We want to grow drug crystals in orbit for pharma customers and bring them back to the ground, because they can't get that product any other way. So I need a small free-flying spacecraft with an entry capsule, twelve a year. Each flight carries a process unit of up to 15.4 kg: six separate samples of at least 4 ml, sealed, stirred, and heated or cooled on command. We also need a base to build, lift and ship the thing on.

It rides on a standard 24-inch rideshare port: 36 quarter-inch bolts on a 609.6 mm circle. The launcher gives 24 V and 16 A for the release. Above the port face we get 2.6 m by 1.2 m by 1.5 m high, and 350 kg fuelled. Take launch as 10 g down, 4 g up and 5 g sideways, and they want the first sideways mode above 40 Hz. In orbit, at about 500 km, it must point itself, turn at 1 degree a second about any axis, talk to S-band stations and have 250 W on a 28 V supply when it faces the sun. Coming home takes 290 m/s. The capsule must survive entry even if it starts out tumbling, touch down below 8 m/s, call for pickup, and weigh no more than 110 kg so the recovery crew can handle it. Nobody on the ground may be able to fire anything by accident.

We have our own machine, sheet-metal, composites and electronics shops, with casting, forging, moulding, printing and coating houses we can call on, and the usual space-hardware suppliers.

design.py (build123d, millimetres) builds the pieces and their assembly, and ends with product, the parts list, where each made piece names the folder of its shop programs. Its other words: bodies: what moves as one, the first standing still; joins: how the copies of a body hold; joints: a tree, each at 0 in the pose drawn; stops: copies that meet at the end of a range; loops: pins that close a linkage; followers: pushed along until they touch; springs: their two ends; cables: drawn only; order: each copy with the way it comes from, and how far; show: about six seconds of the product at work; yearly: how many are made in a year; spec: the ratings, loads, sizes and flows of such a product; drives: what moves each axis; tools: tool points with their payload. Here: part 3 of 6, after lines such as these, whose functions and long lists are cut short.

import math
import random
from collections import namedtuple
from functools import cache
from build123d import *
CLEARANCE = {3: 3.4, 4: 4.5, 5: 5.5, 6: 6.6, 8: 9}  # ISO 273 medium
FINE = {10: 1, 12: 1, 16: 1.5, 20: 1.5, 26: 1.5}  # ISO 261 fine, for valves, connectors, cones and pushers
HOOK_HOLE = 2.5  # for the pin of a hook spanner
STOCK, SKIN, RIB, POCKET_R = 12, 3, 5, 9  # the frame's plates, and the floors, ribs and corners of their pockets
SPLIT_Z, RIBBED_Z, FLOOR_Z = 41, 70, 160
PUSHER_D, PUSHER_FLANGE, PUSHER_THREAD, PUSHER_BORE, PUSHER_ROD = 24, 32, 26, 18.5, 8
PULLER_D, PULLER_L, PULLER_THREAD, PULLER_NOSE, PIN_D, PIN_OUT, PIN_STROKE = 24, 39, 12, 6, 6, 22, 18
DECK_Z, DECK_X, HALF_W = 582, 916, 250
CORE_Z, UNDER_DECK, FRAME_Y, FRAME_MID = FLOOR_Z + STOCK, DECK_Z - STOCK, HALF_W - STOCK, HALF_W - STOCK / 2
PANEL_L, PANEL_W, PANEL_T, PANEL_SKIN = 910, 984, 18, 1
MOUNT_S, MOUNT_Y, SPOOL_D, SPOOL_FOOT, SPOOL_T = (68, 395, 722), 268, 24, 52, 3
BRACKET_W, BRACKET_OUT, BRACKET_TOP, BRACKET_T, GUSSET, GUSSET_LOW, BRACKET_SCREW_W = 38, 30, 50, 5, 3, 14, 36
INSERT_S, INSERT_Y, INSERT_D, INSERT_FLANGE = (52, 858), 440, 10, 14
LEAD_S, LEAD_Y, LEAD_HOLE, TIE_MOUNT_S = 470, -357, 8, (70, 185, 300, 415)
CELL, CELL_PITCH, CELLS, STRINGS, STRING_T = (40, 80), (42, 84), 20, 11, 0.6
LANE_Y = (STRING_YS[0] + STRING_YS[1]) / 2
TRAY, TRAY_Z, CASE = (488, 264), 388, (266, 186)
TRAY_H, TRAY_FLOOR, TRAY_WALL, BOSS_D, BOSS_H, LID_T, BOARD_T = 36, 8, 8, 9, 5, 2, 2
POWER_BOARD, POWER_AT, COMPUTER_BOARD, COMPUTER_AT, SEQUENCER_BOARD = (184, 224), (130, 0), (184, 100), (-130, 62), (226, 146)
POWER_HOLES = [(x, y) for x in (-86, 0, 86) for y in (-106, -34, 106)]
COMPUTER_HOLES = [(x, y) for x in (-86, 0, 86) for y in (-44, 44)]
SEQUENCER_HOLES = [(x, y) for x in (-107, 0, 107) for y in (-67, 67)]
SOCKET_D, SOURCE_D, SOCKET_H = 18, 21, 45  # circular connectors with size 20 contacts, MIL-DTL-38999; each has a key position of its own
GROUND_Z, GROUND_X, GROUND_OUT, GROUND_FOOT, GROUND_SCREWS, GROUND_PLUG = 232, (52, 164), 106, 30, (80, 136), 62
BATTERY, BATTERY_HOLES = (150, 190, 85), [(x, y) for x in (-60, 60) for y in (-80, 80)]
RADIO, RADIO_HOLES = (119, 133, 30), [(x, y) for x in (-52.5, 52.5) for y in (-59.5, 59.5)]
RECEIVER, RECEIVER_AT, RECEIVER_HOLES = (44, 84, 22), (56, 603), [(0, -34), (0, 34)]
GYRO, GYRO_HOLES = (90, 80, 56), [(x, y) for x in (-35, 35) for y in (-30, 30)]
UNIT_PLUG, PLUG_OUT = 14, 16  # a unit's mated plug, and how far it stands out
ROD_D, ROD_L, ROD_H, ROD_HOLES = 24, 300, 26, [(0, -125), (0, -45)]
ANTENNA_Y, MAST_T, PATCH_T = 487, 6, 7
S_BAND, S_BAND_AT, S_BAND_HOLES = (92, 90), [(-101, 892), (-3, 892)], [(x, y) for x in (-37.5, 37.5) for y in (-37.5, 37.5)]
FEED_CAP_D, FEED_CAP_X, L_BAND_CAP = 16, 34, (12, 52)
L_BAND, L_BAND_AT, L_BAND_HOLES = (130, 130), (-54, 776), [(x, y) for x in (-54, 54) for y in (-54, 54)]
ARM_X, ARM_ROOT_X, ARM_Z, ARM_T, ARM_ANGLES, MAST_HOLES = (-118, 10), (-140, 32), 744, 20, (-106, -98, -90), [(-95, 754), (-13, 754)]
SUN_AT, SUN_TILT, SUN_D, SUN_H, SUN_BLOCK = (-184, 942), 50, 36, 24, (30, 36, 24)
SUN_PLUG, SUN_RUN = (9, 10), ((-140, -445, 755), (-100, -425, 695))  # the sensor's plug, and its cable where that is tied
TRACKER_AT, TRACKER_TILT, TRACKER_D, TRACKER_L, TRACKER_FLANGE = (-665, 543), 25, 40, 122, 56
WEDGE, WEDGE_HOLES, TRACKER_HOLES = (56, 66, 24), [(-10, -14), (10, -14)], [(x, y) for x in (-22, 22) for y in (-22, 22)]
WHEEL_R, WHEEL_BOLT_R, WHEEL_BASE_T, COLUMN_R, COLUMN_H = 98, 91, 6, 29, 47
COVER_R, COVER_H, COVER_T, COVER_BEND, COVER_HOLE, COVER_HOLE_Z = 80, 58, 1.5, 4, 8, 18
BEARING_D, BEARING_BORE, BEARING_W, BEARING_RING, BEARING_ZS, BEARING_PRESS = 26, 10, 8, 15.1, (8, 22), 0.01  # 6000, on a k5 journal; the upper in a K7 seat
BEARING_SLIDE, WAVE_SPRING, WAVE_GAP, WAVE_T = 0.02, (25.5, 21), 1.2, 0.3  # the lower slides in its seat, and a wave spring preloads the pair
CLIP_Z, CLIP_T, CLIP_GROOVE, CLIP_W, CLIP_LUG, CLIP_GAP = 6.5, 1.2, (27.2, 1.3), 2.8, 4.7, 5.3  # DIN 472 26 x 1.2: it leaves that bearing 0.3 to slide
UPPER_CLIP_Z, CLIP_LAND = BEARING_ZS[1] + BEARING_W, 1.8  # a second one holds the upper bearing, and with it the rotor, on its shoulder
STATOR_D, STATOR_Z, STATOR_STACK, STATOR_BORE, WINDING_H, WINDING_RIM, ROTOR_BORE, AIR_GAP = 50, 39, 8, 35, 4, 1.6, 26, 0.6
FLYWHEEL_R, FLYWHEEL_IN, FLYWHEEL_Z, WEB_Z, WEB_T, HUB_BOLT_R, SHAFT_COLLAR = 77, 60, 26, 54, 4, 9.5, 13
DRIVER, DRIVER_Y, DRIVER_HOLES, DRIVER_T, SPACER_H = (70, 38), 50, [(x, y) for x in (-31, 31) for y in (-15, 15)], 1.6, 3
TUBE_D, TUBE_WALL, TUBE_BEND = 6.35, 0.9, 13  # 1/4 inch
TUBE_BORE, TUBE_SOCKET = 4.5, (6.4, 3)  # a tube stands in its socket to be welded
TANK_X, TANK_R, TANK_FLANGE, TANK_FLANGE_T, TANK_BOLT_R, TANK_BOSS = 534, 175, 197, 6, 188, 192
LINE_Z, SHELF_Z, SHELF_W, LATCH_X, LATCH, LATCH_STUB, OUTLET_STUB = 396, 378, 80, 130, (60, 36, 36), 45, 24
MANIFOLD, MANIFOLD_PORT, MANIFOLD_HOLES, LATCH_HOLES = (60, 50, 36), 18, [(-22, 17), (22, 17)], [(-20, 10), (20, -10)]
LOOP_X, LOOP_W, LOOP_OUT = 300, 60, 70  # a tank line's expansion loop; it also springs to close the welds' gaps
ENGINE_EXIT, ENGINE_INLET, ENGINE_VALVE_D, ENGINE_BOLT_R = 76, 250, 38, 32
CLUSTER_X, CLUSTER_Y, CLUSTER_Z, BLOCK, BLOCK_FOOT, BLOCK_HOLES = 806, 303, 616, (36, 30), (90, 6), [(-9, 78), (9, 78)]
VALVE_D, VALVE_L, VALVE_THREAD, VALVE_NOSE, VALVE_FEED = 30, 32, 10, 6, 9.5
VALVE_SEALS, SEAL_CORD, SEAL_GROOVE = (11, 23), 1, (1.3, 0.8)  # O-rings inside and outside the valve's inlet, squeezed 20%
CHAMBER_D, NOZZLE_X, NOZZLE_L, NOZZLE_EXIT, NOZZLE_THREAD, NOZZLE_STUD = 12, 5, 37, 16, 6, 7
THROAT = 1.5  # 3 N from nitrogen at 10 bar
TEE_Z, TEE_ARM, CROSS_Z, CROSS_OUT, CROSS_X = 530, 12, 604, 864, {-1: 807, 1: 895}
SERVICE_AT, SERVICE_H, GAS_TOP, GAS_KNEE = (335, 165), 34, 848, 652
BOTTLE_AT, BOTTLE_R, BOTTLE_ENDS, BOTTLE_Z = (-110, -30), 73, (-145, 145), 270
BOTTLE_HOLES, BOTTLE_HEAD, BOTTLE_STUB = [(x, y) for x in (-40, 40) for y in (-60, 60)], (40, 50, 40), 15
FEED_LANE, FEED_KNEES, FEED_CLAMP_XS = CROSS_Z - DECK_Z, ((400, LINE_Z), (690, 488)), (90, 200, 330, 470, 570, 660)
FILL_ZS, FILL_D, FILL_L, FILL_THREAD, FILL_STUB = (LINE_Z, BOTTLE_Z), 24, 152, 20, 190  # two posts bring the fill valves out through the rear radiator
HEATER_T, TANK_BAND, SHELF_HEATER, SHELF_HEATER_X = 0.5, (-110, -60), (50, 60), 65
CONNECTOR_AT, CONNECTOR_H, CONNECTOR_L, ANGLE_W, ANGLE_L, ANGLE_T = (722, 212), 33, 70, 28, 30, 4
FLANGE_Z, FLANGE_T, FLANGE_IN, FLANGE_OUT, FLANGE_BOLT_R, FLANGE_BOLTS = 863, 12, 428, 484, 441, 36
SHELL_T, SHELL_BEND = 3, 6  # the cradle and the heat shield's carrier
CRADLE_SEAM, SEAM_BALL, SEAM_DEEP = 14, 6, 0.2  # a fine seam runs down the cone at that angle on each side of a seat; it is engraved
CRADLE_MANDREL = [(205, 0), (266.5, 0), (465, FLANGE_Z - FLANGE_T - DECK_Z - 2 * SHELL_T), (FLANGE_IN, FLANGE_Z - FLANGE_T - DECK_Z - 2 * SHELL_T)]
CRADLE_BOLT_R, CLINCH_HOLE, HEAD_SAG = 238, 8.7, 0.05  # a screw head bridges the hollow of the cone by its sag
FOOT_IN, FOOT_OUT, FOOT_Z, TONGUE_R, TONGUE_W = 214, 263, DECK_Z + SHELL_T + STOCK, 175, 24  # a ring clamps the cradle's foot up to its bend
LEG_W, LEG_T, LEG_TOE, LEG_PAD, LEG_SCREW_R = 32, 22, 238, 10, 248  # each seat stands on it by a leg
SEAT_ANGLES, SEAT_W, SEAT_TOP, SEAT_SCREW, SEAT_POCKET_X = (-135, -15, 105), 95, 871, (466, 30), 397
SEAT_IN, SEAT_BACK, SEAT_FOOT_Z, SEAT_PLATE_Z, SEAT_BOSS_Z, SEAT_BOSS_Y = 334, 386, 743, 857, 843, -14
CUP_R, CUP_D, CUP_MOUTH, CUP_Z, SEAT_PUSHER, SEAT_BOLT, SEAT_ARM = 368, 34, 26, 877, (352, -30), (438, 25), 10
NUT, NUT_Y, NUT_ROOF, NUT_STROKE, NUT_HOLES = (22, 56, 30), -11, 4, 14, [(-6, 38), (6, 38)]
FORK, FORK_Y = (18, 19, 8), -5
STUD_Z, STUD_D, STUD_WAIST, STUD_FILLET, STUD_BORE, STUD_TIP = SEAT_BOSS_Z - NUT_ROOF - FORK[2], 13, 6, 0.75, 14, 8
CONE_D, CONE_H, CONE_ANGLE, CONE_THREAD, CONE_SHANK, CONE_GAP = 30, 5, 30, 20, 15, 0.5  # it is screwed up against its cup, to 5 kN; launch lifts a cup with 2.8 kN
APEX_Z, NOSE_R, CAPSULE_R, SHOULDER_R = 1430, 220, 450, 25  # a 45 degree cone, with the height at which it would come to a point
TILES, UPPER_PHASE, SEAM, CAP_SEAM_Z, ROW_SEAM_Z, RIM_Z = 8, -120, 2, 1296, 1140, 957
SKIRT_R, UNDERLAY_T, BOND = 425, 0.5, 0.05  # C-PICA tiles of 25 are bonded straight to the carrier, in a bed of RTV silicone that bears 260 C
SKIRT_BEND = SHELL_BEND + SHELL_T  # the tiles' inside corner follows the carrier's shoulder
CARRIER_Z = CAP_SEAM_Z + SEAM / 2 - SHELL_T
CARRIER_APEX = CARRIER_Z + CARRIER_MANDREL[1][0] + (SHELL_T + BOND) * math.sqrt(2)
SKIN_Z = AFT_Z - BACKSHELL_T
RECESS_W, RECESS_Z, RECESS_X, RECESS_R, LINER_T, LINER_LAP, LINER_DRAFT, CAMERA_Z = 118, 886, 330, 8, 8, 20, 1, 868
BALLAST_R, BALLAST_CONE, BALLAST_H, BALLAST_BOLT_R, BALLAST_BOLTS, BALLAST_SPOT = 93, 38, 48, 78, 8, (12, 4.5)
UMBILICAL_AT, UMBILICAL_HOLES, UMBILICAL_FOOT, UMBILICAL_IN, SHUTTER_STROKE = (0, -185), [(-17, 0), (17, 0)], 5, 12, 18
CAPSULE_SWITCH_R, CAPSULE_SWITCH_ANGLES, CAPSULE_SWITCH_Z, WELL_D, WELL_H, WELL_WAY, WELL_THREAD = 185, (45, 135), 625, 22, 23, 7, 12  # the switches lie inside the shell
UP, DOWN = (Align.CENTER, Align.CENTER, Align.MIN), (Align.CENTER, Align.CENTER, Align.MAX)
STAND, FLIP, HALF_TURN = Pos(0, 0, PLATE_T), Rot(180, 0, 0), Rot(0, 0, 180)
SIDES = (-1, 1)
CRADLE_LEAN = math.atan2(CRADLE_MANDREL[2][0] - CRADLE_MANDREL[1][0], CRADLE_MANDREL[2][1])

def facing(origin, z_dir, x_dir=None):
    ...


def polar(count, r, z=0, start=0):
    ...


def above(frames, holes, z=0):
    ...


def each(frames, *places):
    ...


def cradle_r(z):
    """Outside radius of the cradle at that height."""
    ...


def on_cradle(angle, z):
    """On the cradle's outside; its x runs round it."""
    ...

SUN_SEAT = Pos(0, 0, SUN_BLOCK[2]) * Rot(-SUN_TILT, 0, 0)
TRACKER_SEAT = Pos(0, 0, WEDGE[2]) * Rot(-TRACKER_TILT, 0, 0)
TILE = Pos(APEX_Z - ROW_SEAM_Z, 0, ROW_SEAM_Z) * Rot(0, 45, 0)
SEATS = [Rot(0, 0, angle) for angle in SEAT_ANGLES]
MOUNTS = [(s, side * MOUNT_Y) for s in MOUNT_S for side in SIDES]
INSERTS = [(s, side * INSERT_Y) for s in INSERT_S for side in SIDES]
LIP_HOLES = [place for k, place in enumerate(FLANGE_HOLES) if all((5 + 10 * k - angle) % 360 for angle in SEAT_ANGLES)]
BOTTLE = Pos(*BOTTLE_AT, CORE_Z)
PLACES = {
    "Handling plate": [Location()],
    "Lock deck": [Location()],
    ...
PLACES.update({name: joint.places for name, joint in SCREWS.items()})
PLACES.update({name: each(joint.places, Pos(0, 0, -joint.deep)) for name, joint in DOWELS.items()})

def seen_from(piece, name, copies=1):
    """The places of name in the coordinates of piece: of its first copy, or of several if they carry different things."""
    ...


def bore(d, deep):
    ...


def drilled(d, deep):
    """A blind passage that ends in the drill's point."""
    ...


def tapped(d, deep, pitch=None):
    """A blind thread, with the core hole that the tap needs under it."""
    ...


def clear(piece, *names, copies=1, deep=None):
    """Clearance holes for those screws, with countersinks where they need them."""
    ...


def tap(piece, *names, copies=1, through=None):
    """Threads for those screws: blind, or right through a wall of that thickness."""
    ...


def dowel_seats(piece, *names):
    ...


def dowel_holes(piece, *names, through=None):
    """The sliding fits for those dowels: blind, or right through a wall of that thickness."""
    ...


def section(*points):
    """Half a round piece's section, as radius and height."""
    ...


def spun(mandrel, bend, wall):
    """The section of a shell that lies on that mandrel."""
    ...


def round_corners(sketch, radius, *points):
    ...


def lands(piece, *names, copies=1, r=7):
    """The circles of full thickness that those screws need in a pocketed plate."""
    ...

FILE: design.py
# Reaction wheel


@cache
def make_wheel_base():
    seat, stator, (lower, upper) = (BEARING_D - BEARING_PRESS) / 2, STATOR_D / 2 + 0.025, BEARING_ZS
    winding, slide, shoulder = STATOR_D / 2 - WINDING_RIM + 0.6, (BEARING_D + BEARING_SLIDE) / 2, lower + BEARING_W + WAVE_GAP
    floor = UPPER_CLIP_Z + CLIP_T + CLIP_LAND
    with BuildPart() as base:
        revolve(section((seat + 0.5, 0), (WHEEL_R, 0), (WHEEL_R, WHEEL_BASE_T), (COLUMN_R, WHEEL_BASE_T), (COLUMN_R, COLUMN_H), (stator + 0.5, COLUMN_H),
                        (stator, COLUMN_H - 0.5), (stator, STATOR_Z), (winding, STATOR_Z), (winding, floor), (seat + 0.5, floor),
                        (seat, floor - 0.5), (seat, upper), (seat - 1.5, upper), (seat - 1.5, shoulder), (slide, shoulder), (slide, 0.5)), Axis.Z)
        with Locations((0, 0, CLIP_Z), (0, 0, UPPER_CLIP_Z + CLIP_T - CLIP_GROOVE[1])):
            Cylinder(CLIP_GROOVE[0] / 2, CLIP_GROOVE[1], align=UP, mode=Mode.SUBTRACT)
        clear("Wheel base", "Wheel screw")
        tap("Wheel base", "Driver screw", through=WHEEL_BASE_T)
    return base.part


def make_wave_spring():
    rise, r = WAVE_GAP + 0.2 - WAVE_T, WAVE_SPRING[0] / 2
    waves = [(k * r / 2, rise * (k % 2)) for k in range(-3, 4)]
    with BuildPart() as spring:
        with BuildSketch(Plane.XZ):
            with BuildLine():
                under, over = (Spline(*[(x, z + lift) for x, z in waves], tangents=[(1, 0), (1, 0)]) for lift in (0, WAVE_T))
                Line(under @ 0, over @ 0)
                Line(under @ 1, over @ 1)
            make_face()
        extrude(amount=r + 1, both=True)
        add(make_ring(*WAVE_SPRING, 2 * WAVE_GAP), mode=Mode.INTERSECT)
    return spring.part


def make_bearing_clip():
    r = CLIP_GROOVE[0] / 2
    with BuildPart() as clip:
        with BuildSketch():
            Circle(r)
            with Locations((0, -0.2 * CLIP_W)):
                Circle(r - 0.8 * CLIP_W, mode=Mode.SUBTRACT)
            with Locations((0, -r)):
                Rectangle(CLIP_GAP + 8, 2 * CLIP_LUG + 1)
            Circle(r, mode=Mode.INTERSECT)
            Rectangle(CLIP_GAP, 2 * r, align=(Align.CENTER, Align.MAX), mode=Mode.SUBTRACT)
            with Locations(*[(side * (CLIP_GAP / 2 + 2), CLIP_LUG - r - 1.2) for side in SIDES]):
                Circle(1, mode=Mode.SUBTRACT)  # for the pliers
        extrude(amount=CLIP_T)
    return clip.part

def cover_mandrel():
    return [(0, 0), (COVER_R, 0), (COVER_R, COVER_H), (WHEEL_R, COVER_H)]


@cache
def make_wheel_cover():
    with BuildPart() as cover:
        with BuildSketch(Plane.XZ):
            with BuildLine():
                FilletPolyline(*cover_mandrel(), radius=(COVER_BEND, COVER_BEND + COVER_T))
                offset(amount=COVER_T, side=Side.RIGHT)
            make_face()
        revolve(axis=Axis.Z)
        with Locations(facing((0, -COVER_R - COVER_T - 1, WHEEL_BASE_T + COVER_H - COVER_HOLE_Z), (0, -1, 0))):
            bore(COVER_HOLE, 5)
        clear("Wheel cover", "Wheel screw")
    return cover.part


@cache
def make_grommet():
    waist, rim, inner = COVER_HOLE / 2, COVER_HOLE / 2 + 1, -COVER_T - 0.2
    with BuildPart() as grommet:
        revolve(section((2, 1.5), (rim + 0.5, 1.5), (rim + 0.5, 0), (waist, 0), (waist, inner), (rim - 0.3, inner), (waist - 0.5, inner - 1.5), (2, inner - 1.5)), Axis.Z)
    return grommet.part


@cache
def make_wheel_shaft():
    journal, collar, rotor = (BEARING_BORE + BEARING_PRESS / 2) / 2, SHAFT_COLLAR / 2, ROTOR_BORE / 2 - 0.015
    start, shoulder, rotor_z = BEARING_ZS[0] + 0.3, BEARING_ZS[1] + BEARING_W, STATOR_Z - 2
    with BuildPart() as shaft:
        revolve(section((0, start), (journal - 0.5, start), (journal, start + 0.5), (journal, shoulder), (collar, shoulder), (collar, rotor_z), (rotor - 0.5, rotor_z),
                        (rotor, rotor_z + 0.5), (rotor, rotor_z + STATOR_STACK + 4), (rotor + 1.5, rotor_z + STATOR_STACK + 4), (rotor + 1.5, WEB_Z),
                        (journal - 0.015, WEB_Z), (journal - 0.015, WEB_Z + WEB_T - 0.5), (journal - 0.5, WEB_Z + WEB_T), (0, WEB_Z + WEB_T)), Axis.Z)
        tap("Wheel shaft", "Shaft screw", "Flywheel screw")
    return shaft.part


@cache
def make_wheel_spacer():
    with BuildPart() as spacer:
        Cylinder(SHAFT_COLLAR / 2, BEARING_ZS[1] - BEARING_ZS[0] - BEARING_W, align=UP)
        Hole(BEARING_BORE / 2 + 0.1)
    return spacer.part


@cache
def make_flywheel():
    top = WEB_Z + WEB_T
    with BuildPart() as wheel:
        revolve(section((BEARING_BORE / 2, WEB_Z), (FLYWHEEL_IN, WEB_Z), (FLYWHEEL_IN, FLYWHEEL_Z), (FLYWHEEL_R - 1, FLYWHEEL_Z), (FLYWHEEL_R, FLYWHEEL_Z + 1),
                        (FLYWHEEL_R, top - 1), (FLYWHEEL_R - 1, top), (BEARING_BORE / 2, top)), Axis.Z)
        clear("Flywheel", "Flywheel screw")
    return wheel.part


@cache
def make_ring(outside, inside, height):
    """A bought ring on z = 0: a bearing's race, a washer or a spacer."""
    with BuildPart() as ring:
        Cylinder(outside / 2, height, align=UP)
        Hole(inside / 2)
    return ring.part


@cache
def make_wheel_stator():
    """The stack with its end windings and the board of its three Hall sensors."""
    outer, inner, top = STATOR_D / 2 - WINDING_RIM, STATOR_BORE / 2 + 1.3, STATOR_STACK + WINDING_H
    with BuildPart() as stator:
        revolve(section((STATOR_BORE / 2, 0), (inner, 0), (inner, -WINDING_H), (outer, -WINDING_H), (outer, 0), (STATOR_D / 2, 0), (STATOR_D / 2, STATOR_STACK),
                        (outer, STATOR_STACK), (outer, top + 1.2), (STATOR_BORE / 2 + 0.4, top + 1.2), (STATOR_BORE / 2 + 0.4, top), (inner, top),
                        (inner, STATOR_STACK), (STATOR_BORE / 2, STATOR_STACK)), Axis.Z)
        with Locations(*polar(18, STATOR_BORE / 2)):
            Box(2.4, 1.2, STATOR_STACK, align=UP, mode=Mode.SUBTRACT)  # slot mouths
    return stator.part


@cache
def make_wheel_rotor():
    with BuildPart() as rotor:
        with Locations((0, 0, STATOR_STACK / 2)):
            Cylinder(STATOR_BORE / 2 - AIR_GAP, STATOR_STACK + 4)
            Hole(ROTOR_BORE / 2)
            with PolarLocations(STATOR_BORE / 2 - AIR_GAP, 20):
                Box(4, 0.5, STATOR_STACK + 4, mode=Mode.SUBTRACT)  # between the magnets
    return rotor.part


# Electronics


def board(size, holes, thickness):
    with BuildPart() as pcb:
        with BuildSketch():
            RectangleRounded(*size, 2)
            with Locations(*holes):
                Circle(1.6, mode=Mode.SUBTRACT)
        extrude(amount=thickness)
    return pcb.part


@cache
def make_wheel_driver_board():
    return board(DRIVER, DRIVER_HOLES, DRIVER_T)


@cache
def make_power_board():
    return board(POWER_BOARD, POWER_HOLES, BOARD_T)


@cache
def make_computer_board():
    return board(COMPUTER_BOARD, COMPUTER_HOLES, BOARD_T)


@cache
def make_sequencer_board():
    return board(SEQUENCER_BOARD, SEQUENCER_HOLES, BOARD_T)


def tray(name, size, screws):
    """An open case, with a boss for each screw of its boards."""
    with BuildPart() as case:
        with BuildSketch():
            RectangleRounded(*size, TRAY_WALL)
        extrude(amount=TRAY_H)
        with BuildSketch(Plane.XY.offset(TRAY_FLOOR)):
            RectangleRounded(size[0] - 2 * TRAY_WALL, size[1] - 2 * TRAY_WALL, 6.5)
        extrude(amount=TRAY_H, mode=Mode.SUBTRACT)
        with Locations(*[(x, y, TRAY_FLOOR) for x, y, _ in lands(name, "Board screw") if abs(x) < size[0] / 2 and abs(y) < size[1] / 2]):
            Cylinder(BOSS_D / 2, BOSS_H, align=UP)
        tap(name, "Board screw", "Lid screw")
        tap(name, screws, through=TRAY_FLOOR)
    return case.part


def lid(name, size):
    with BuildPart() as cover:
        with BuildSketch():
            RectangleRounded(*size, TRAY_WALL)
            for sockets, d in (("Board socket", SOCKET_D), ("Source socket", SOURCE_D)):
                with Locations(*[(x, y) for x, y, _ in lands(name, sockets)]):
                    Circle(d / 2 + 1, mode=Mode.SUBTRACT)
        extrude(amount=LID_T)
        clear(name, "Lid screw")
    return cover.part


@cache
def make_avionics_tray():
    return tray("Avionics tray", TRAY, "Tray screw")


@cache
def make_tray_lid():
    return lid("Tray lid", TRAY)


@cache
def make_sequencer_case():
    return tray("Sequencer case", CASE, "Rail screw")


@cache
def make_sequencer_lid():
    return lid("Sequencer lid", CASE)


@cache
def make_socket(d):
    """With its cable plug coupled."""
    r = d / 2
    with BuildPart() as socket:
        revolve(section((0, 0), (r, 0), (r, 8), (r - 1, 8), (r - 1, 25), (r, 25), (r, 37), (r - 2, SOCKET_H), (0, SOCKET_H)), Axis.Z)
    return socket.part


@cache
def make_ground_bracket():
    """It holds the ground cables' connectors in the apron's sleeves, where a hand reaches them."""
    with BuildPart() as angle:
        with BuildSketch(Plane.YZ.offset(GROUND_X[0])):
            Polygon((0, 0), (0, GROUND_FOOT), (-ANGLE_T, GROUND_FOOT), (-ANGLE_T, ANGLE_T), (-GROUND_OUT, ANGLE_T), (-GROUND_OUT, 0), align=None)
        extrude(amount=GROUND_X[1] - GROUND_X[0], dir=(1, 0, 0))
        with Locations(*seen_from("Ground bracket", "Ground connector")):
            bore(12, ANGLE_T)
        clear("Ground bracket", "Ground screw")
    return angle.part


@cache
def make_ground_connector():
    """A feed-through with the ground cable's plug on it."""
    with BuildPart() as connector:
        revolve(section((0, -12), (5.2, -12), (5.2, -6), (6, -6), (6, 0), (9, 0), (9, 4), (7.5, 4), (7.5, 24), (10, 24), (10, GROUND_PLUG - 4), (9, GROUND_PLUG), (0, GROUND_PLUG)), Axis.Z)
    return connector.part


def unit(size, holes, plug, feet=0):
    """A bought unit in a case: M4 holes in its base, a chamfer round its top, and its plug."""
    with BuildPart() as box:
        with BuildSketch(Plane.XY.offset(feet)):
            RectangleRounded(*size[:2], 5)
        extrude(amount=size[2] - feet)
        chamfer(box.edges().group_by(Axis.Z)[-1], 1.5)
        with Locations(*holes):
            if feet:
                Cylinder(6, feet, align=UP)
            Cylinder(2, 10, align=UP, mode=Mode.SUBTRACT)
        with Locations(plug):
            Cylinder(UNIT_PLUG / 2, PLUG_OUT, align=UP)
    return box.part


BATTERY_PLUG, RADIO_PLUG = Pos(0, 80, BATTERY[2]), Pos(0, -30, RADIO[2])
RECEIVER_PLUG, GYRO_PLUG = Pos(0, -15, RECEIVER[2]), facing((-GYRO[0] / 2, 0, 36), (-1, 0, 0))


@cache
def make_battery():
    return unit(BATTERY, BATTERY_HOLES, BATTERY_PLUG)


@cache
def make_radio():
    return unit(RADIO, RADIO_HOLES, RADIO_PLUG, feet=2)


@cache
def make_navigation_receiver():
    return unit(RECEIVER, RECEIVER_HOLES, RECEIVER_PLUG)


@cache
def make_gyro():
    return unit(GYRO, GYRO_HOLES, GYRO_PLUG)


@cache
def make_torque_rod():
    with BuildPart() as rod:
        with Locations((0, 0, ROD_H)):
            Cylinder(ROD_D / 2, ROD_L, rotation=(90, 0, 0))
        fillet(rod.edges().filter_by(GeomType.CIRCLE), 3)
        with Locations(*ROD_HOLES):
            Box(ROD_D - 6, 14, ROD_H - 4, align=UP)
            Cylinder(2, 10, align=UP, mode=Mode.SUBTRACT)
    return rod.part


@cache
def make_camera():
    with BuildPart() as camera:
        Box(28, 28, 24, align=UP)
        Cylinder(5.9, LINER_T, align=DOWN)
    return camera.part


@cache
def make_bulkhead_connector():
    """An M12 feed-through with a cable plug on each side."""
    half = CONNECTOR_L / 2
    with BuildPart() as connector:
        revolve(section((0, -half), (4, -half), (5.2, 6 - half), (5.2, -10), (6, -10), (6, 0), (9, 0), (9, 4), (7.5, 4), (7.5, 20), (5, half), (0, half)), Axis.Z)
    return connector.part


@cache
def make_blanking_cap():
    """It is screwed over the lock motor's connector until the launcher's cable goes on."""
    inner, outer, foot, end = 6, 8, ANGLE_T + 1, CONNECTOR_L / 2 + 1
    with BuildPart() as cap:
        revolve(section((inner, foot), (outer, foot), (outer, end + 2), (0, end + 2), (0, end), (inner, end)), Axis.Z)
    return cap.part


@cache
def make_connector_bracket():
    with BuildPart() as angle:
        with BuildSketch(Plane.XZ) as side:
            Polygon((0, 0), (ANGLE_L, 0), (ANGLE_L, ANGLE_T), (ANGLE_T, ANGLE_T), (ANGLE_T, CONNECTOR_H + 12), (0, CONNECTOR_H + 12), align=None)
            round_corners(side, 4.5, (ANGLE_T, ANGLE_T))
        extrude(amount=ANGLE_W / 2, both=True)
        with Locations(facing((0, 0, CONNECTOR_H), (-1, 0, 0))):
            bore(12, ANGLE_T)
        clear("Connector bracket", "Angle screw")
    return angle.part


# Antennas and sensors


@cache
def make_antenna_arm():
    """A shelf whose inner edge lies on the cradle."""
    root = -cradle_r(ARM_Z) + 40
    with BuildPart() as arm:
        with BuildSketch():
            Polygon((ARM_X[0], -ANTENNA_Y), (ARM_X[1], -ANTENNA_Y), (ARM_ROOT_X[1], root), (ARM_ROOT_X[0], root), align=None)
        extrude(amount=ARM_T)
        Cylinder(cradle_r(ARM_Z + 1), 1, align=UP, mode=Mode.SUBTRACT)  # no feather edge
        Cone(cradle_r(ARM_Z), cradle_r(ARM_Z + ARM_T), ARM_T, align=UP, mode=Mode.SUBTRACT)
        tap("Antenna arm", "Mast screw", "Arm screw")
        with Locations(*seen_from("Antenna arm", "Arm screw")):
            bore(5, SHELL_T + 1)
    return arm.part


@cache
def make_antenna_plate():
    (left, z), (right, _), (x, low) = *S_BAND_AT, L_BAND_AT
    west, east, top, waist = left - S_BAND[0] / 2 - 2, right + S_BAND[0] / 2 + 2, z + S_BAND[1] / 2 + 2, z - S_BAND[1] / 2 - 2
    half, foot, tab = L_BAND[0] / 2 + 2, low - L_BAND[1] / 2 - 2, SUN_AT[0] - SUN_BLOCK[0] / 2
    with BuildPart() as plate:
        with BuildSketch() as outline:
            Polygon((x - half, foot), (x + half, foot), (x + half, waist), (east, waist), (east, top), (tab, top), (tab, top - 62),
                    (west, top - 62), (west, waist), (x - half, waist), align=None)
            fillet(outline.vertices(), 5)
            with Locations(*S_BAND_AT, L_BAND_AT):
                Circle(8, mode=Mode.SUBTRACT)  # for the SMA plugs
        extrude(amount=MAST_T)
        clear("Antenna plate", "Mast screw", "Sun block screw")
        tap("Antenna plate", "Patch screw", "Antenna screw", through=MAST_T)
    return plate.part


def patch(name, size, screws):
    with BuildPart() as antenna:
        with BuildSketch():
            RectangleRounded(*size, 5)
        extrude(amount=PATCH_T)
        chamfer(antenna.edges().group_by(Axis.Z)[-1], 1.5)
        Cylinder(4, PLUG_OUT, align=DOWN)  # SMA socket and plug
        clear(name, screws)
    return antenna.part


def make_s_band_antenna():
    with BuildPart() as antenna:
        add(patch("S-band antenna", S_BAND, "Patch screw"))
        with Locations((FEED_CAP_X, 0, PATCH_T)):
            Cylinder(FEED_CAP_D / 2, 0.8, align=UP)  # the cap over its feed point
    return antenna.part


@cache
def make_navigation_antenna():
    with BuildPart() as antenna:
        add(patch("Navigation antenna", L_BAND, "Antenna screw"))
        with Locations((0, L_BAND_CAP[1], PATCH_T)):
            Cylinder(L_BAND_CAP[0] / 2, 0.8, align=UP)  # the cap over its feed point
    return antenna.part


@cache
def make_sun_sensor_block():
    with BuildPart() as block:
        Box(*SUN_BLOCK[:2], 3 * SUN_BLOCK[2], align=UP)
        split(bisect_by=Plane(SUN_SEAT), keep=Keep.BOTTOM)
        with Locations(SUN_SEAT):
            tapped(6, 9)
        tap("Sun sensor block", "Sun block screw")
    return block.part


@cache
def make_sun_sensor():
    r = SUN_D / 2
    with BuildPart() as sensor:
        with BuildSketch():
            RegularPolygon(r, 8, major_radius=False, rotation=22.5)
        extrude(amount=SUN_H - 2)
        revolve(section((0, -7), (3, -7), (3, 0), (r - 1, 0), (r - 1, SUN_H - 1), (r - 2, SUN_H), (r - 5, SUN_H), (r - 5, SUN_H - 1), (0, SUN_H - 1)), Axis.Z)
        with Locations(facing((-r, 0, 8), (-1, 0, 0))):
            Cylinder(SUN_PLUG[0] / 2, SUN_PLUG[1], align=UP)
    return sensor.part


@cache
def make_tracker_wedge():
    with BuildPart() as wedge:
        Box(*WEDGE[:2], 3 * WEDGE[2], align=UP)
        split(bisect_by=Plane(TRACKER_SEAT), keep=Keep.BOTTOM)
        tap("Tracker wedge", "Wedge screw", "Tracker screw")
        dowel_holes("Tracker wedge", "Wedge dowel")
    return wedge.part


@cache
def make_star_tracker():
    r = TRACKER_D / 2
    with BuildPart() as tracker:
        with BuildSketch():
            RectangleRounded(TRACKER_FLANGE, TRACKER_FLANGE, 5)
        extrude(amount=4)
        revolve(section((0, 4), (r + 3, 4), (r + 3, 40), (r, 44), (r, TRACKER_L), (r - 4, TRACKER_L), (r - 10, 56), (0, 58)), Axis.Z)  # camera and baffle
        clear("Star tracker", "Tracker screw")
    return tracker.part


# Propulsion


@cache
def make_tank():
    """A welded sphere with a diaphragm: gas above, propellant below."""
    middle = TANK_FLANGE_T / 2
    outlet = LINE_Z - DECK_Z
    with BuildPart() as tank:
        with Locations((0, 0, middle)):
            Sphere(TANK_R)
        Cylinder(TANK_FLANGE, TANK_FLANGE_T, align=UP)
        with Locations((0, 0, outlet - 8)):
            Cylinder(10, TANK_BOSS - outlet + 8, align=UP)
        with Locations((0, 0, middle)):
            Sphere(TANK_R - 1.5, mode=Mode.SUBTRACT)
        with Locations(facing((0, 0, outlet), (-1, 0, 0))):
            Cylinder(TUBE_D / 2, OUTLET_STUB, align=UP)
            Cylinder(TUBE_BORE / 2, OUTLET_STUB, align=UP, mode=Mode.SUBTRACT)
        with Locations((0, 0, TANK_BOSS)):
            bore(TUBE_BORE + 1, TANK_BOSS - outlet + 3)
        clear("Tank", "Tank screw")
    return tank.part


@cache
def make_latch_valve():
    with BuildPart() as valve:
        Box(*LATCH, align=UP)
        with Locations((0, 0, LATCH[2])):
            Cylinder(15, 40, align=UP)  # the torque motor
        with Locations((0, 0, LINE_Z - SHELF_Z)):
            Cylinder(TUBE_D / 2, 2 * LATCH_STUB, rotation=(0, 90, 0))
            Cylinder(TUBE_BORE / 2, 2 * LATCH_STUB, rotation=(0, 90, 0), mode=Mode.SUBTRACT)
        with Locations(*LATCH_HOLES):
            Cylinder(2, 10, align=UP, mode=Mode.SUBTRACT)
    return valve.part


@cache
def make_manifold():
    """Its four tubes are welded in on the bench."""
    length, width, height = MANIFOLD
    axis = LINE_Z - SHELF_Z
    ends, rear = [facing((side * length / 2, 0, axis), (side, 0, 0)) for side in SIDES], facing((MANIFOLD_PORT, width / 2, axis), (0, 1, 0))
    with BuildPart() as block:
        Box(*MANIFOLD, align=UP)
        with Locations(ends[1]):
            bore(TUBE_BORE + 0.5, length)
        with Locations(rear):
            drilled(TUBE_BORE, width / 2 + 3)
        with Locations(FLIP):
            drilled(TUBE_BORE, axis + 3)
        with Locations(*ends, rear, FLIP):
            drilled(*TUBE_SOCKET)
        with Locations((-MANIFOLD_PORT, 0, height)):
            tapped(12, 10, FINE[12])
            drilled(3, height - axis + 3)
        tap("Manifold", "Valve screw")
    return block.part


def fitting(body, height, stub=0):
    """A bought valve or sensor on an M12 x 1 stud, with a hexagon and, for a service valve, a capped side port."""
    with BuildPart() as part:
        Cylinder(6, 8, align=DOWN)
        with BuildSketch():
            RegularPolygon(8.5, 6, major_radius=False)
        extrude(amount=8)
        Cylinder(body / 2, height, align=UP)
        if stub:
            with Locations(facing((0, 0, 18), (1, 0, 0))):
                Cylinder(5, stub, align=UP)
            with Locations((0, 0, height)):
                bore(TUBE_BORE, height - 14)
    return part.part


@cache
def make_pressure_transducer():
    return fitting(16, 55)


@cache
def make_service_valve():
    return fitting(14, SERVICE_H, stub=20)


@cache
def make_fill_valve():
    """Its tube stub passes through the post and the frame."""
    with BuildPart() as valve:
        add(fitting(14, 45))
        Cylinder(TUBE_D / 2, FILL_STUB, align=DOWN)
        bore(TUBE_BORE, FILL_STUB)
    return valve.part


@cache
def make_fill_post():
    r, stud, way = FILL_D / 2, FILL_THREAD / 2, (12 - FINE[12]) / 2
    with BuildPart() as post:
        revolve(section((way, -STOCK), (stud - 1, -STOCK), (stud, 1 - STOCK), (stud, -3), (stud - 1.1, -3), (stud - 1.1, 0), (r, 0), (r, FILL_L - 1), (r - 1, FILL_L),
                        (6, FILL_L), (6, FILL_L - 12), (way, FILL_L - 12)), Axis.Z)
        with Locations(facing((r, 0, FILL_L - 18), (1, 0, 0))):
            drilled(HOOK_HOLE, 3)
    return post.part


BOTTLE_OUTLET = Pos(0, BOTTLE_ENDS[0] - BOTTLE_HEAD[1] / 2, BOTTLE_Z - CORE_Z + BOTTLE_HEAD[2] / 2)
BOTTLE_INLET = facing((0, BOTTLE_ENDS[1], BOTTLE_Z - CORE_Z), (0, 1, 0))


@cache
def make_gas_bottle():
    """On two saddles. Its head holds the isolation valve, the regulator and a relief valve."""
    axis, (first, last) = BOTTLE_Z - CORE_Z, BOTTLE_ENDS
    with BuildPart() as bottle:
        with Locations(*[(0, y) for x, y in BOTTLE_HOLES if x > 0]):
            Box(2 * BOTTLE_HOLES[-1][0] + 16, 14, axis - 45, align=UP)
        with Locations((0, first + 5, axis)):
            Box(BOTTLE_HEAD[0], BOTTLE_HEAD[1] + 5, BOTTLE_HEAD[2], align=(Align.CENTER, Align.MAX, Align.CENTER))
        with Locations(BOTTLE_OUTLET, BOTTLE_INLET * Pos(0, 0, -2)):
            Cylinder(TUBE_D / 2, BOTTLE_STUB, align=UP)
        for wall, mode in ((0, Mode.ADD), (3, Mode.SUBTRACT)):
            with BuildSketch(Plane.XY.offset(axis)):
                SlotOverall(last - first - 2 * wall, 2 * (BOTTLE_R - wall), rotation=90)
                split(bisect_by=Plane.YZ)
            revolve(axis=Axis((0, 0, axis), (0, 1, 0)), mode=mode)
        with Locations(BOTTLE_INLET * Pos(0, 0, BOTTLE_STUB - 2)):
            bore(TUBE_BORE, last - first + BOTTLE_STUB + BOTTLE_HEAD[1] / 2 + 2)
        with Locations(BOTTLE_OUTLET * Pos(0, 0, BOTTLE_STUB)):
            bore(TUBE_BORE - 0.5, BOTTLE_STUB + BOTTLE_HEAD[2] / 2)
        with Locations(*BOTTLE_HOLES):
            Cylinder(2, 10, align=UP, mode=Mode.SUBTRACT)
    return bottle.part


@cache
def make_tank_heater():
    """A band of foil under the tank's equator."""
    with BuildPart() as heater:
        with BuildSketch(Plane.XZ):
            with Locations((0, TANK_FLANGE_T / 2)):
                Circle(TANK_R + HEATER_T)
                Circle(TANK_R + BOND, mode=Mode.SUBTRACT)
            with Locations((0, TANK_BAND[0])):
                Rectangle(TANK_FLANGE, TANK_BAND[1] - TANK_BAND[0], align=(Align.MIN, Align.MIN), mode=Mode.INTERSECT)
        revolve(axis=Axis.Z)
    return heater.part


@cache
def make_shelf_heater():
    """It warms the manifold and the latch valves through their shelf."""
    with BuildPart() as heater:
        Box(*SHELF_HEATER, HEATER_T, align=UP)
    return heater.part


@cache
def make_engine():
    """Valve, flange, catalyst bed and bell."""
    valve, top, mouth = ENGINE_VALVE_D / 2, ENGINE_INLET - FLOOR_Z, ENGINE_EXIT - FLOOR_Z
    with BuildPart() as engine:
        revolve(section((TUBE_BORE / 2, top), (TUBE_D / 2, top), (TUBE_D / 2, top - 20), (valve, top - 20), (valve, 0), (ENGINE_BOLT_R + 8, 0), (ENGINE_BOLT_R + 8, -5),
                        (10, -5), (10, -12), (20, -15), (20, -38), (7, -46), (17, -62), (24, mouth), (23, mouth), (16, -62), (4.5, -46), (17, -36), (17, -18), (TUBE_BORE / 2, -14)), Axis.Z)
        clear("Engine", "Engine screw")
    return engine.part


@cache
def make_thruster_block():
    length, side = BLOCK
    half, deck, (reach, foot) = side / 2, DECK_Z - CLUSTER_Z, BLOCK_FOOT
    with BuildPart() as block:
        with BuildSketch(Plane.YZ) as profile:
            Polygon((-half, -half), (half + 8, -half), (half + 8, deck), (reach, deck), (reach, deck + foot), (half + 20, deck + foot),
                    (half + 20, 0), (half, half), (-half, half), align=None)
            round_corners(profile, 6.5, (half + 8, -half), (half + 20, deck + foot))
        extrude(amount=length / 2, both=True)
        with Locations(facing((length / 2, 0, -VALVE_FEED), (1, 0, 0))):
            bore(3, length)  # the gallery that feeds both valves
        with Locations(Pos(0, 0, -half) * FLIP):
            drilled(TUBE_BORE, half - VALVE_FEED + 2)
            drilled(*TUBE_SOCKET)
        with Locations(*seen_from("Thruster block", "Thruster valve")[:2]):
            tapped(VALVE_THREAD, VALVE_NOSE + 1.5, FINE[VALVE_THREAD])
            bore(2.5, length / 2 - NOZZLE_X)
        with Locations(*seen_from("Thruster block", "Nozzle")[:2]):
            tapped(NOZZLE_THREAD, NOZZLE_STUD + 1.5)
            bore(2.5, half)
        clear("Thruster block", "Block screw")
    return block.part


@cache
def make_thruster_valve():
    r = VALVE_D / 2
    with BuildPart() as valve:
        revolve(section((1.25, -VALVE_NOSE), (VALVE_THREAD / 2, -VALVE_NOSE), (VALVE_THREAD / 2, 0), (r - 2, 0), (r - 2, 5), (r, 6), (r, VALVE_L - 7),
                        (r - 1, VALVE_L - 6), (r, VALVE_L - 5), (r, VALVE_L - 3), (6, VALVE_L - 3), (6, VALVE_L), (0, VALVE_L), (0, 8), (1.25, 8)), Axis.Z)
        for middle, (width, deep) in [(VALVE_FEED, (2.6, 1.5)), *[((seal + SEAL_CORD) / 2, SEAL_GROOVE) for seal in VALVE_SEALS]]:
            add(make_ring(2 * middle + width, 2 * middle - width, deep), mode=Mode.SUBTRACT)  # the ring inlet and the O-rings' grooves
        with Locations(Pos(VALVE_FEED, 0, 0) * FLIP):
            bore(2.5, 8)
        with Locations(facing((0, 0, 7), (1, 0, 0))):
            Cylinder(1, VALVE_FEED, align=UP, mode=Mode.SUBTRACT)  # through both seats
    return valve.part


@cache
def make_nozzle():
    stud, body, mouth = NOZZLE_THREAD / 2, CHAMBER_D / 2, NOZZLE_EXIT / 2
    with BuildPart() as nozzle:
        revolve(section((1.25, -NOZZLE_STUD), (stud - 0.6, -NOZZLE_STUD), (stud, 0.6 - NOZZLE_STUD), (stud, -2), (stud - 0.7, -2), (stud - 0.7, 0), (body, 0), (body, 8), (3.5, 10.5), (3.5, 14),
                        (mouth, NOZZLE_L), (mouth - 1, NOZZLE_L), (THROAT / 2, 11), (THROAT / 2, 10), (1.25, 9)), Axis.Z)
    return nozzle.part


@cache
def make_feed_tee():
    with BuildPart() as tee:
        for d, mode in ((TUBE_D + 2, Mode.ADD), (TUBE_BORE, Mode.SUBTRACT)):
            Cylinder(d / 2, 2 * TEE_ARM, rotation=(0, 90, 0), mode=mode)
            Cylinder(d / 2 - 0.2, TEE_ARM, align=UP, mode=mode)
    return tee.part


def line(points):
    """Bent tube through those corners."""
    with BuildPart() as tube:
        with BuildLine() as path:
            FilletPolyline(*points, radius=TUBE_BEND)
        with BuildSketch(Plane(origin=points[0], z_dir=Vector(points[1]) - Vector(points[0]))):
            Circle(TUBE_D / 2)
            Circle(TUBE_D / 2 - TUBE_WALL, mode=Mode.SUBTRACT)
        sweep(path=path.wire())
    return tube.part


def supply_path():
    """From the bottle's head up, and out through the front frame to the middle tee."""
    x, y, z = (BOTTLE * BOTTLE_OUTLET * Pos(0, 0, BOTTLE_STUB)).position
    return [(x, y, z), (x, y, LINE_Z), (0, y, LINE_Z), (0, TEE_ARM - HALF_W - FEED_LANE, LINE_Z)]


def charge_path():
    """From the charge valve's stub to the bottle's rear end."""
    x, y, z = (BOTTLE * BOTTLE_INLET * Pos(0, 0, BOTTLE_STUB - 2)).position
    return [(MANIFOLD_PORT, HALF_W + FILL_L - FILL_STUB, z), (MANIFOLD_PORT, y + 30, z), (x, y + 30, z), (x, y, z)]


def feed_path(side):
    """From the middle tee along the front frame, and under the blanket to the outer tee."""
    lane = HALF_W + FEED_LANE
    corners = [(TEE_ARM, -lane, LINE_Z), *[(x, -lane, z) for x, z in FEED_KNEES], (725, -CLUSTER_Y, TEE_Z), (CLUSTER_X - TEE_ARM, -CLUSTER_Y, TEE_Z)]
    return [(side * x, y, z) for x, y, z in corners]


def cross_path(side):
    """From the tee up, over the deck and into the rear block from below."""
    port, middle = CLUSTER_Z - BLOCK[1] / 2, CROSS_X[side]
    corners = [(CLUSTER_X + TEE_ARM, -CLUSTER_Y, TEE_Z), (CROSS_OUT, -CLUSTER_Y, TEE_Z), (CROSS_OUT, -CLUSTER_Y, CROSS_Z - 12), (CROSS_OUT, -HALF_W, CROSS_Z),
               (middle, -105, CROSS_Z), (middle, 105, CROSS_Z), (CROSS_OUT, HALF_W + 10, CROSS_Z), (CROSS_OUT, CLUSTER_Y, port - 35),
               (CLUSTER_X, CLUSTER_Y, port - 35), (CLUSTER_X, CLUSTER_Y, port + TUBE_SOCKET[1])]
    return [(side * x, y, z) for x, y, z in corners]


def gas_path():
    run = math.hypot(TANK_X - SERVICE_AT[0], SERVICE_AT[1])
    return [(0, 0, DECK_Z + TANK_BOSS), (0, 0, GAS_TOP), (run, 0, GAS_KNEE), (run, 0, DECK_Z + SERVICE_H)]

def tank_path():
    """From the latch valve through the bulkhead, round the loop and to the tank's outlet."""
    corners = [(0, LATCH_X + LATCH_STUB), (0, LOOP_X), (LOOP_OUT, LOOP_X), (LOOP_OUT, LOOP_X + LOOP_W), (0, LOOP_X + LOOP_W), (0, TANK_X - OUTLET_STUB)]
    return [(out, 0, x - corners[0][1]) for out, x in corners]


def straight(length):
    return make_ring(TUBE_D, TUBE_D - 2 * TUBE_WALL, length)


@cache
def make_left_feed_line():
    return line(feed_path(-1))


@cache
def make_right_feed_line():
    return line(feed_path(1))


@cache
def make_left_cross_line():
    return line(cross_path(-1))


@cache
def make_right_cross_line():
    return line(cross_path(1))


@cache
def make_gas_line():
    return line(gas_path())


@cache
def make_supply_line():
    return line(supply_path())


@cache
def make_charge_line():
    return line(charge_path())


@cache
def make_tank_line():
    return line(tank_path())


def make_valve_line():
    return straight(LATCH_X - LATCH_STUB - MANIFOLD[0] / 2 + TUBE_SOCKET[1])


def make_engine_line():
    return straight(SHELF_Z - ENGINE_INLET + TUBE_SOCKET[1])


def make_fill_line():
    return straight(HALF_W + FILL_L - FILL_STUB - MANIFOLD[1] / 2 + TUBE_SOCKET[1])


def make_riser_line():
    return straight(CLUSTER_Z - BLOCK[1] / 2 - TEE_Z - TEE_ARM + TUBE_SOCKET[1])


@cache
def make_line_standoff():
    """A bonded saddle whose tie is closed round the tube."""
    height = CROSS_Z - DECK_Z
    with BuildPart() as standoff:
        Box(16, 8, height - 3, align=UP)
        with Locations(Location((0, 0, height), (90, 0, 0))):
            Cylinder(TUBE_D / 2 + 2.5, 8)
            Cylinder(TUBE_D / 2, 10, mode=Mode.SUBTRACT)
    return standoff.part


# Solar panels


def panel_layer(thickness):
    with BuildPart() as layer:
        with BuildSketch():
            Rectangle(PANEL_L, PANEL_W, align=(Align.MIN, Align.CENTER))
            for spots, d in ((MOUNTS, SPOOL_D + 0.2), (INSERTS, INSERT_D + 0.2), ([(LEAD_S, side * LANE_Y) for side in SIDES], LEAD_HOLE)):
                with Locations(*spots):
                    Circle(d / 2, mode=Mode.SUBTRACT)
        extrude(amount=thickness)
    return layer.part


@cache
def make_panel_skin():
    return panel_layer(PANEL_SKIN)


@cache
def make_panel_core():
    return panel_layer(PANEL_T - 2 * PANEL_SKIN)


@cache
def make_cell_string():
    """Cells with two cropped corners each, on their film."""
    a, b = CELL[0] / 2, CELL[1] / 2
    with BuildPart() as string:
        Box(CELLS * CELL_PITCH[0] + 6, CELL[1] + 2, STRING_T / 3, align=UP)
        with BuildSketch():
            with GridLocations(CELL_PITCH[0], 1, CELLS, 1):
                Polygon((-a, -b), (a - 13, -b), (a, 13 - b), (a, b - 13), (a - 13, b), (-a, b), align=None)
        extrude(amount=STRING_T)
    return string.part


@cache
def make_panel_spool():
    body, foot = SPOOL_D / 2, SPOOL_FOOT / 2
    with BuildPart() as spool:
        revolve(section((0, -PANEL_T), (body - 0.5, -PANEL_T), (body, 0.5 - PANEL_T), (body, 0), (foot, 0), (foot, SPOOL_T - 1), (foot - 1, SPOOL_T), (0, SPOOL_T)), Axis.Z)
        tap("Panel spool", "Panel screw")
    return spool.part


@cache
def make_panel_insert():
    body, flange = INSERT_D / 2, INSERT_FLANGE / 2
    with BuildPart() as insert:
        revolve(section((0, 2 - PANEL_T), (body - 0.5, 2 - PANEL_T), (body, 2.5 - PANEL_T), (body, 0), (flange, 0), (flange, 1), (0, 1)), Axis.Z)
        with Locations((0, 0, 1)):
            tapped(5, 10)
    return insert.part


@cache
def make_panel_bracket():
    """A bathtub fitting: x along the wing, y up from the panel, z out from the wing's side."""
    with BuildPart() as bracket:
        with BuildSketch(Plane.YZ):
            Polygon((SPOOL_T, 0), (BRACKET_TOP, 0), (BRACKET_TOP, BRACKET_T + 1), (GUSSET_LOW, BRACKET_OUT), (SPOOL_T, BRACKET_OUT), align=None)
        extrude(amount=BRACKET_W / 2, both=True)
        with BuildSketch(Plane.XY.offset(BRACKET_T)):
            with Locations((0, SPOOL_T + BRACKET_T)):
                RectangleRounded(BRACKET_W - 2 * GUSSET, 2 * BRACKET_TOP, 4.5, align=(Align.CENTER, Align.MIN))
        extrude(amount=BRACKET_OUT, mode=Mode.SUBTRACT)
        clear("Panel bracket", "Bracket screw", "Panel screw")
    return bracket.part


@cache
def make_tie_mount():
    with BuildPart() as mount:
        Box(16, 16, 1.5, align=UP)
        Box(6, 11, 10, align=UP)
        with Locations((0, 0, 5)):
            Cylinder(3, 8, rotation=(0, 90, 0), mode=Mode.SUBTRACT)
    return mount.part


# Cradle


CRADLE_SEAMS = [angle + side * CRADLE_SEAM for angle in SEAT_ANGLES for side in SIDES]


def seam_ends(angle):
    """The axis of a seam's round groove, in the cradle's coordinates."""
    return [(PLACES["Cradle"][0].inverse() * on_cradle(angle, z) * Pos(0, 0, SEAM_BALL / 2 - SEAM_DEEP)).position for z in (DECK_Z + 12, FLANGE_Z - FLANGE_T - 24)]


@cache
def make_cradle():
    with BuildPart() as cradle:
        revolve(spun(CRADLE_MANDREL, SHELL_BEND, SHELL_T), Axis.Z)
        start, end = seam_ends(0)
        with Locations(*[Rot(0, 0, angle) * facing(start, end - start) for angle in CRADLE_SEAMS]):
            Cylinder(SEAM_BALL / 2, (end - start).length, align=UP, mode=Mode.SUBTRACT)
        with BuildSketch():
            with Locations(*each(SEATS, Pos(SEAT_BACK - 0.5, 0))):
                Rectangle(200, SEAT_W + 1, align=(Align.MIN, Align.CENTER))
            with Locations(*each(SEATS, *[Pos(SEAT_BACK + 3.5, side * (SEAT_W / 2 - 3.5)) for side in SIDES])):
                Circle(6)  # corner relief
        extrude(amount=FLANGE_Z, mode=Mode.SUBTRACT)
        with Locations(*each([Pos(0, 0, CRADLE_MANDREL[-1][1] + SHELL_T)], *LIP_HOLES)):
            bore(CLINCH_HOLE, SHELL_T)
        clear("Cradle", "Cradle screw", "Leg screw")
        dowel_holes("Cradle", "Cradle dowel", through=SHELL_T)
        with Locations(*each(seen_from("Cradle", "Arm screw"), Pos(0, 0, 1))):
            bore(CLEARANCE[5], SHELL_T + 2)
    return cradle.part


@cache
def make_foot_ring():
    """The strikers of the capsule's two switches stand on its tongues."""
    tongues = [Rot(0, 0, angle) for angle in CAPSULE_SWITCH_ANGLES]
    with BuildPart() as ring:
        with BuildSketch() as outline:
            Circle(FOOT_OUT)
            Circle(FOOT_IN, mode=Mode.SUBTRACT)
            with Locations(*each(tongues, Pos(TONGUE_R, 0))):
                RectangleRounded(FOOT_IN + 10 - TONGUE_R, TONGUE_W, 5, align=(Align.MIN, Align.CENTER))
            round_corners(outline, 11, *[place.position for place in above(tongues, [(FOOT_IN, side * TONGUE_W / 2) for side in SIDES])])
        extrude(amount=STOCK)
        clear("Foot ring", "Cradle screw", "Leg screw")
        dowel_holes("Foot ring", "Cradle dowel", through=SHELL_T + STOCK)
        dowel_seats("Foot ring", "Switch striker")
    return ring.part


@cache
def make_cradle_flange():
    with BuildPart() as flange:
        add(make_ring(2 * FLANGE_OUT, 2 * FLANGE_IN, FLANGE_T))
        clear("Cradle flange", "Flange screw", "Seat screw")
        tap("Cradle flange", "Seat bolt")
        dowel_holes("Cradle flange", "Seat dowel")
    return flange.part


@cache
def make_capsule_seat():
    """It fills a window of the cradle, forms the pocket there, and reaches into the backshell's recess; its leg takes the capsule's weight straight to the deck."""
    under, half, tip, nose = FLANGE_Z - FLANGE_T, SEAT_W / 2, SEAT_SCREW[0] + 8, FLANGE_IN - 14
    ceiling, pad = under - SEAT_ARM, FOOT_Z + LEG_PAD
    foot, brow = ((math.sqrt(cradle_r(z) ** 2 - half**2), z) for z in (SEAT_FOOT_Z, ceiling - 8))
    heel, shin = ((cradle_r(z) - SHELL_T - 4, z) for z in (FOOT_Z, SEAT_FOOT_Z))
    instep, knee = (cradle_r(pad) - SHELL_T - 4 - LEG_T, pad), (SEAT_BACK, shin[1] + (SEAT_BACK + LEG_T - shin[0]) / math.tan(CRADLE_LEAN))
    with BuildPart() as seat:
        with BuildSketch(Plane.XZ) as side:
            Polygon((SEAT_IN, SEAT_TOP), (SEAT_IN, SEAT_BOSS_Z), (SEAT_BACK, SEAT_BOSS_Z), (SEAT_BACK, SEAT_FOOT_Z), (foot[0] + 2, SEAT_FOOT_Z), brow,
                    (brow[0], ceiling), (tip, ceiling), (tip, under), (nose, under), (nose, SEAT_TOP), align=None)
            round_corners(side, 6.5, (SEAT_BACK, SEAT_BOSS_Z), (brow[0], ceiling), (nose, under))
        extrude(amount=half, both=True)
        with BuildSketch(Plane.XZ) as leg:
            Polygon((LEG_TOE, FOOT_Z), heel, shin, (foot[0] + 1.5, SEAT_FOOT_Z), (SEAT_BACK + 1, knee[1] + 20), (SEAT_BACK, knee[1] + 20), knee, instep, (LEG_TOE, pad), align=None)
            round_corners(leg, 6.5, shin, knee, instep)
        extrude(amount=LEG_W / 2, both=True)
        with BuildSketch(Plane.XZ.offset(-SEAT_BOSS_Y)):  # room for the pusher
            with Locations((SEAT_BACK, SEAT_PLATE_Z)):
                RectangleRounded(100, 50, 6.5, align=(Align.MAX, Align.MAX))
        extrude(amount=half, mode=Mode.SUBTRACT)
        with BuildSketch(Plane.YZ.offset(SEAT_POCKET_X)):
            with Locations((0, ceiling)):
                RectangleRounded(SEAT_W - 10, 140, 8.5, align=(Align.CENTER, Align.MAX))
        extrude(amount=100, mode=Mode.SUBTRACT)
        with Locations((CUP_R, 0, SEAT_TOP)):
            tapped(CONE_THREAD, CONE_SHANK + 1.5, FINE[CONE_THREAD])
            bore(STUD_BORE, SEAT_TOP - SEAT_BOSS_Z)
        with Locations((*SEAT_PUSHER, SEAT_TOP)):
            bore(PUSHER_THREAD, SEAT_TOP - SEAT_PLATE_Z)
        tap("Capsule seat", "Seat screw", "Flange screw", through=SEAT_ARM)
        tap("Capsule seat", "Nut screw")
        clear("Capsule seat", "Seat bolt", "Leg screw")
        dowel_seats("Capsule seat", "Seat dowel")
    return seat.part


CONE_FOOT, CONE_TAPER = CUP_Z - SEAT_TOP - CONE_GAP - 1, math.tan(math.radians(CONE_ANGLE))


@cache
def make_seat_cone():
    hole, thread, rim, r, top = STUD_BORE / 2, CONE_THREAD / 2, CONE_D / 2, CUP_MOUTH / 2 + CONE_TAPER, CONE_FOOT + CONE_H + 1
    with BuildPart() as cone:
        revolve(section((hole, -CONE_SHANK), (thread - 1, -CONE_SHANK), (thread, 1 - CONE_SHANK), (thread, -3), (thread - 1.1, -3), (thread - 1.1, 0), (rim, 0), (rim, CONE_FOOT),
                        (r, CONE_FOOT), (CUP_MOUTH / 2 - CONE_H * CONE_TAPER, top), (hole + 0.8, top), (hole, top - 0.8)), Axis.Z)
        with Locations(*each(polar(6, 0), facing((rim, 0, CONE_FOOT / 2), (1, 0, 0)))):
            drilled(HOOK_HOLE, 2.5)
    return cone.part


@cache
def make_release_nut():
    """It hangs under the seat, and the stud's pull presses it there."""
    with BuildPart() as nut:
        with Locations((0, NUT_Y)):
            Box(*NUT, align=(Align.CENTER, Align.MIN, Align.MAX))
        bore(STUD_BORE, NUT_ROOF + FORK[2] + STUD_TIP + 2)
        with Locations((0, FORK_Y, -NUT_ROOF)):
            Box(FORK[0] + 0.1, FORK[1] + NUT_STROKE, FORK[2] + 0.05, align=(Align.CENTER, Align.MIN, Align.MAX), mode=Mode.SUBTRACT)
        clear("Release nut", "Nut screw")
    return nut.part


@cache
def make_release_nut_jaw():
    """A fork over the stud's head."""
    with BuildPart() as jaw:
        with BuildSketch(Plane.XY.offset(-NUT_ROOF)):
            with Locations((0, FORK_Y)):
                Rectangle(*FORK[:2], align=(Align.CENTER, Align.MIN))
                SlotCenterToCenter(-2 * FORK_Y, STUD_WAIST + 0.6, rotation=90, mode=Mode.SUBTRACT)
        extrude(amount=-FORK[2])
    return jaw.part


@cache
def make_pin_puller():
    """Its piston runs in a closed chamber."""
    r, pin, nose = PULLER_D / 2, PIN_D / 2 + 0.03, PULLER_THREAD / 2
    with BuildPart() as puller:
        revolve(section((pin, -PULLER_NOSE), (nose, -PULLER_NOSE), (nose, 0), (r - 1, 0), (r, 1), (r, PULLER_L - 1), (r - 1, PULLER_L), (0, PULLER_L),
                        (0, 12 + PIN_STROKE), (6.1, 12 + PIN_STROKE), (6.1, 8), (pin, 8)), Axis.Z)
    return puller.part


@cache
def make_pin_puller_pin():
    r, tip = PIN_D / 2, -PULLER_NOSE - PIN_OUT
    with BuildPart() as pin:
        revolve(section((0, tip), (r - 0.5, tip), (r, tip + 0.5), (r, 8), (6, 8), (6, 12), (0, 12)), Axis.Z)
    return pin.part


@cache
def make_umbilical_plug():
    """The bus's half of the pull-apart connector. Its barrel floats by 1.5 in its flange, and the socket's funnel centres it."""
    reach = SKIN_Z + UMBILICAL_IN - DECK_Z
    with BuildPart() as plug:
        with BuildSketch():
            RectangleRounded(44, 24, 5)
        extrude(amount=UMBILICAL_FOOT)
        revolve(section((0, -30), (5, -30), (7, -STOCK), (7, 0), (11, 0), (11, 12), (7, 14), (7, reach - 1), (6, reach), (0, reach)), Axis.Z)
        clear("Umbilical plug", "Umbilical screw")
    return plug.part


# Capsule


def shield(low, high, under=UNDERLAY_T):
    """The heat shield's section between two heights: nose sphere, 45 degree cone and shoulder, that far off the carrier shell."""
    inner, skirt = CARRIER_APEX + under * math.sqrt(2), SKIRT_R + under
    with BuildSketch(Plane.XZ) as sketch:
        with BuildLine():
            shoulder = APEX_Z - CAPSULE_R - SHOULDER_R * (math.sqrt(2) - 1)
            nose = CenterArc((0, APEX_Z - NOSE_R * math.sqrt(2)), NOSE_R, 90, -45)
            rim = CenterArc((CAPSULE_R - SHOULDER_R, shoulder), SHOULDER_R, 45, -90)
            Line(nose @ 1, rim @ 0)
            Polyline(rim @ 1, (skirt, (rim @ 1).Y), (skirt, inner - skirt), (inner - CARRIER_Z - SHELL_T, CARRIER_Z + SHELL_T), (0, CARRIER_Z + SHELL_T), nose @ 0)
        make_face()
        round_corners(sketch, SKIRT_BEND + under, (skirt, inner - skirt))
        with Locations((0, low)):
            Rectangle(CAPSULE_R + 1, high - low, align=(Align.MIN, Align.MIN), mode=Mode.INTERSECT)
    return sketch.sketch


UPPER_ROW, LOWER_ROW = (ROW_SEAM_Z + SEAM / 2, CAP_SEAM_Z - SEAM / 2), (RIM_Z + SEAM, ROW_SEAM_Z - SEAM / 2)


@cache
def make_nose_cap():
    base, centre = CAP_SEAM_Z + SEAM / 2, APEX_Z - NOSE_R * math.sqrt(2)
    with BuildPart() as cap:
        with BuildSketch(Plane.XZ):
            with Locations((0, centre - base)):
                Circle(NOSE_R)
            Rectangle(math.sqrt(NOSE_R**2 - (base + 1 - centre) ** 2), NOSE_R, align=(Align.MIN, Align.MIN), mode=Mode.INTERSECT)
        revolve(axis=Axis.Z)
        with Locations(*seen_from("Nose cap", "Ballast screw")):
            Cylinder(BALLAST_SPOT[0] / 2, BALLAST_SPOT[1], align=UP, mode=Mode.SUBTRACT)  # over the ballast's screws
    return cap.part


def make_shield_underlay():
    """The adhesive bed, spread on the primed carrier. It runs on under the tiles' seams."""
    low, high, thick = LOWER_ROW[0], UPPER_ROW[1], UNDERLAY_T - BOND
    outer, skirt = CARRIER_APEX + thick * math.sqrt(2), SKIRT_R + thick
    with BuildPart() as underlay:
        with BuildSketch(Plane.XZ) as bed:
            Polygon((SKIRT_R, low), (skirt, low), (skirt, outer - skirt), (outer - high, high), (CARRIER_APEX - high, high), (SKIRT_R, CARRIER_APEX - SKIRT_R), align=None)
            round_corners(bed, SKIRT_BEND, (SKIRT_R, CARRIER_APEX - SKIRT_R))
            round_corners(bed, SKIRT_BEND + thick, (skirt, outer - skirt))
        revolve(axis=Axis.Z)
    return underlay.part


def tile(row):
    """Built as it lies in its billet, with the cone's flank level."""
    half = 180 / TILES
    with BuildPart() as piece:
        revolve(TILE.inverse() * Rot(0, 0, -half) * shield(*row), Axis.Z.located(TILE.inverse()), 2 * half)
        for side in SIDES:
            split(bisect_by=Plane(TILE.inverse() * Rot(0, 0, side * half) * facing((0, -side * SEAM / 2, 0), (0, side, 0))), keep=Keep.BOTTOM)
    return piece.part


@cache
def make_upper_tile():
    return tile(UPPER_ROW)


@cache
def make_lower_tile():
    return tile(LOWER_ROW)


def seam(row):
    with BuildPart() as strip:
        extrude(Rot(-90, 0, 0) * shield(*row), SEAM, dir=(0, 0, 1))
    return strip.part


@cache
def make_upper_seam():
    return seam(UPPER_ROW)


@cache
def make_lower_seam():
    return seam(LOWER_ROW)
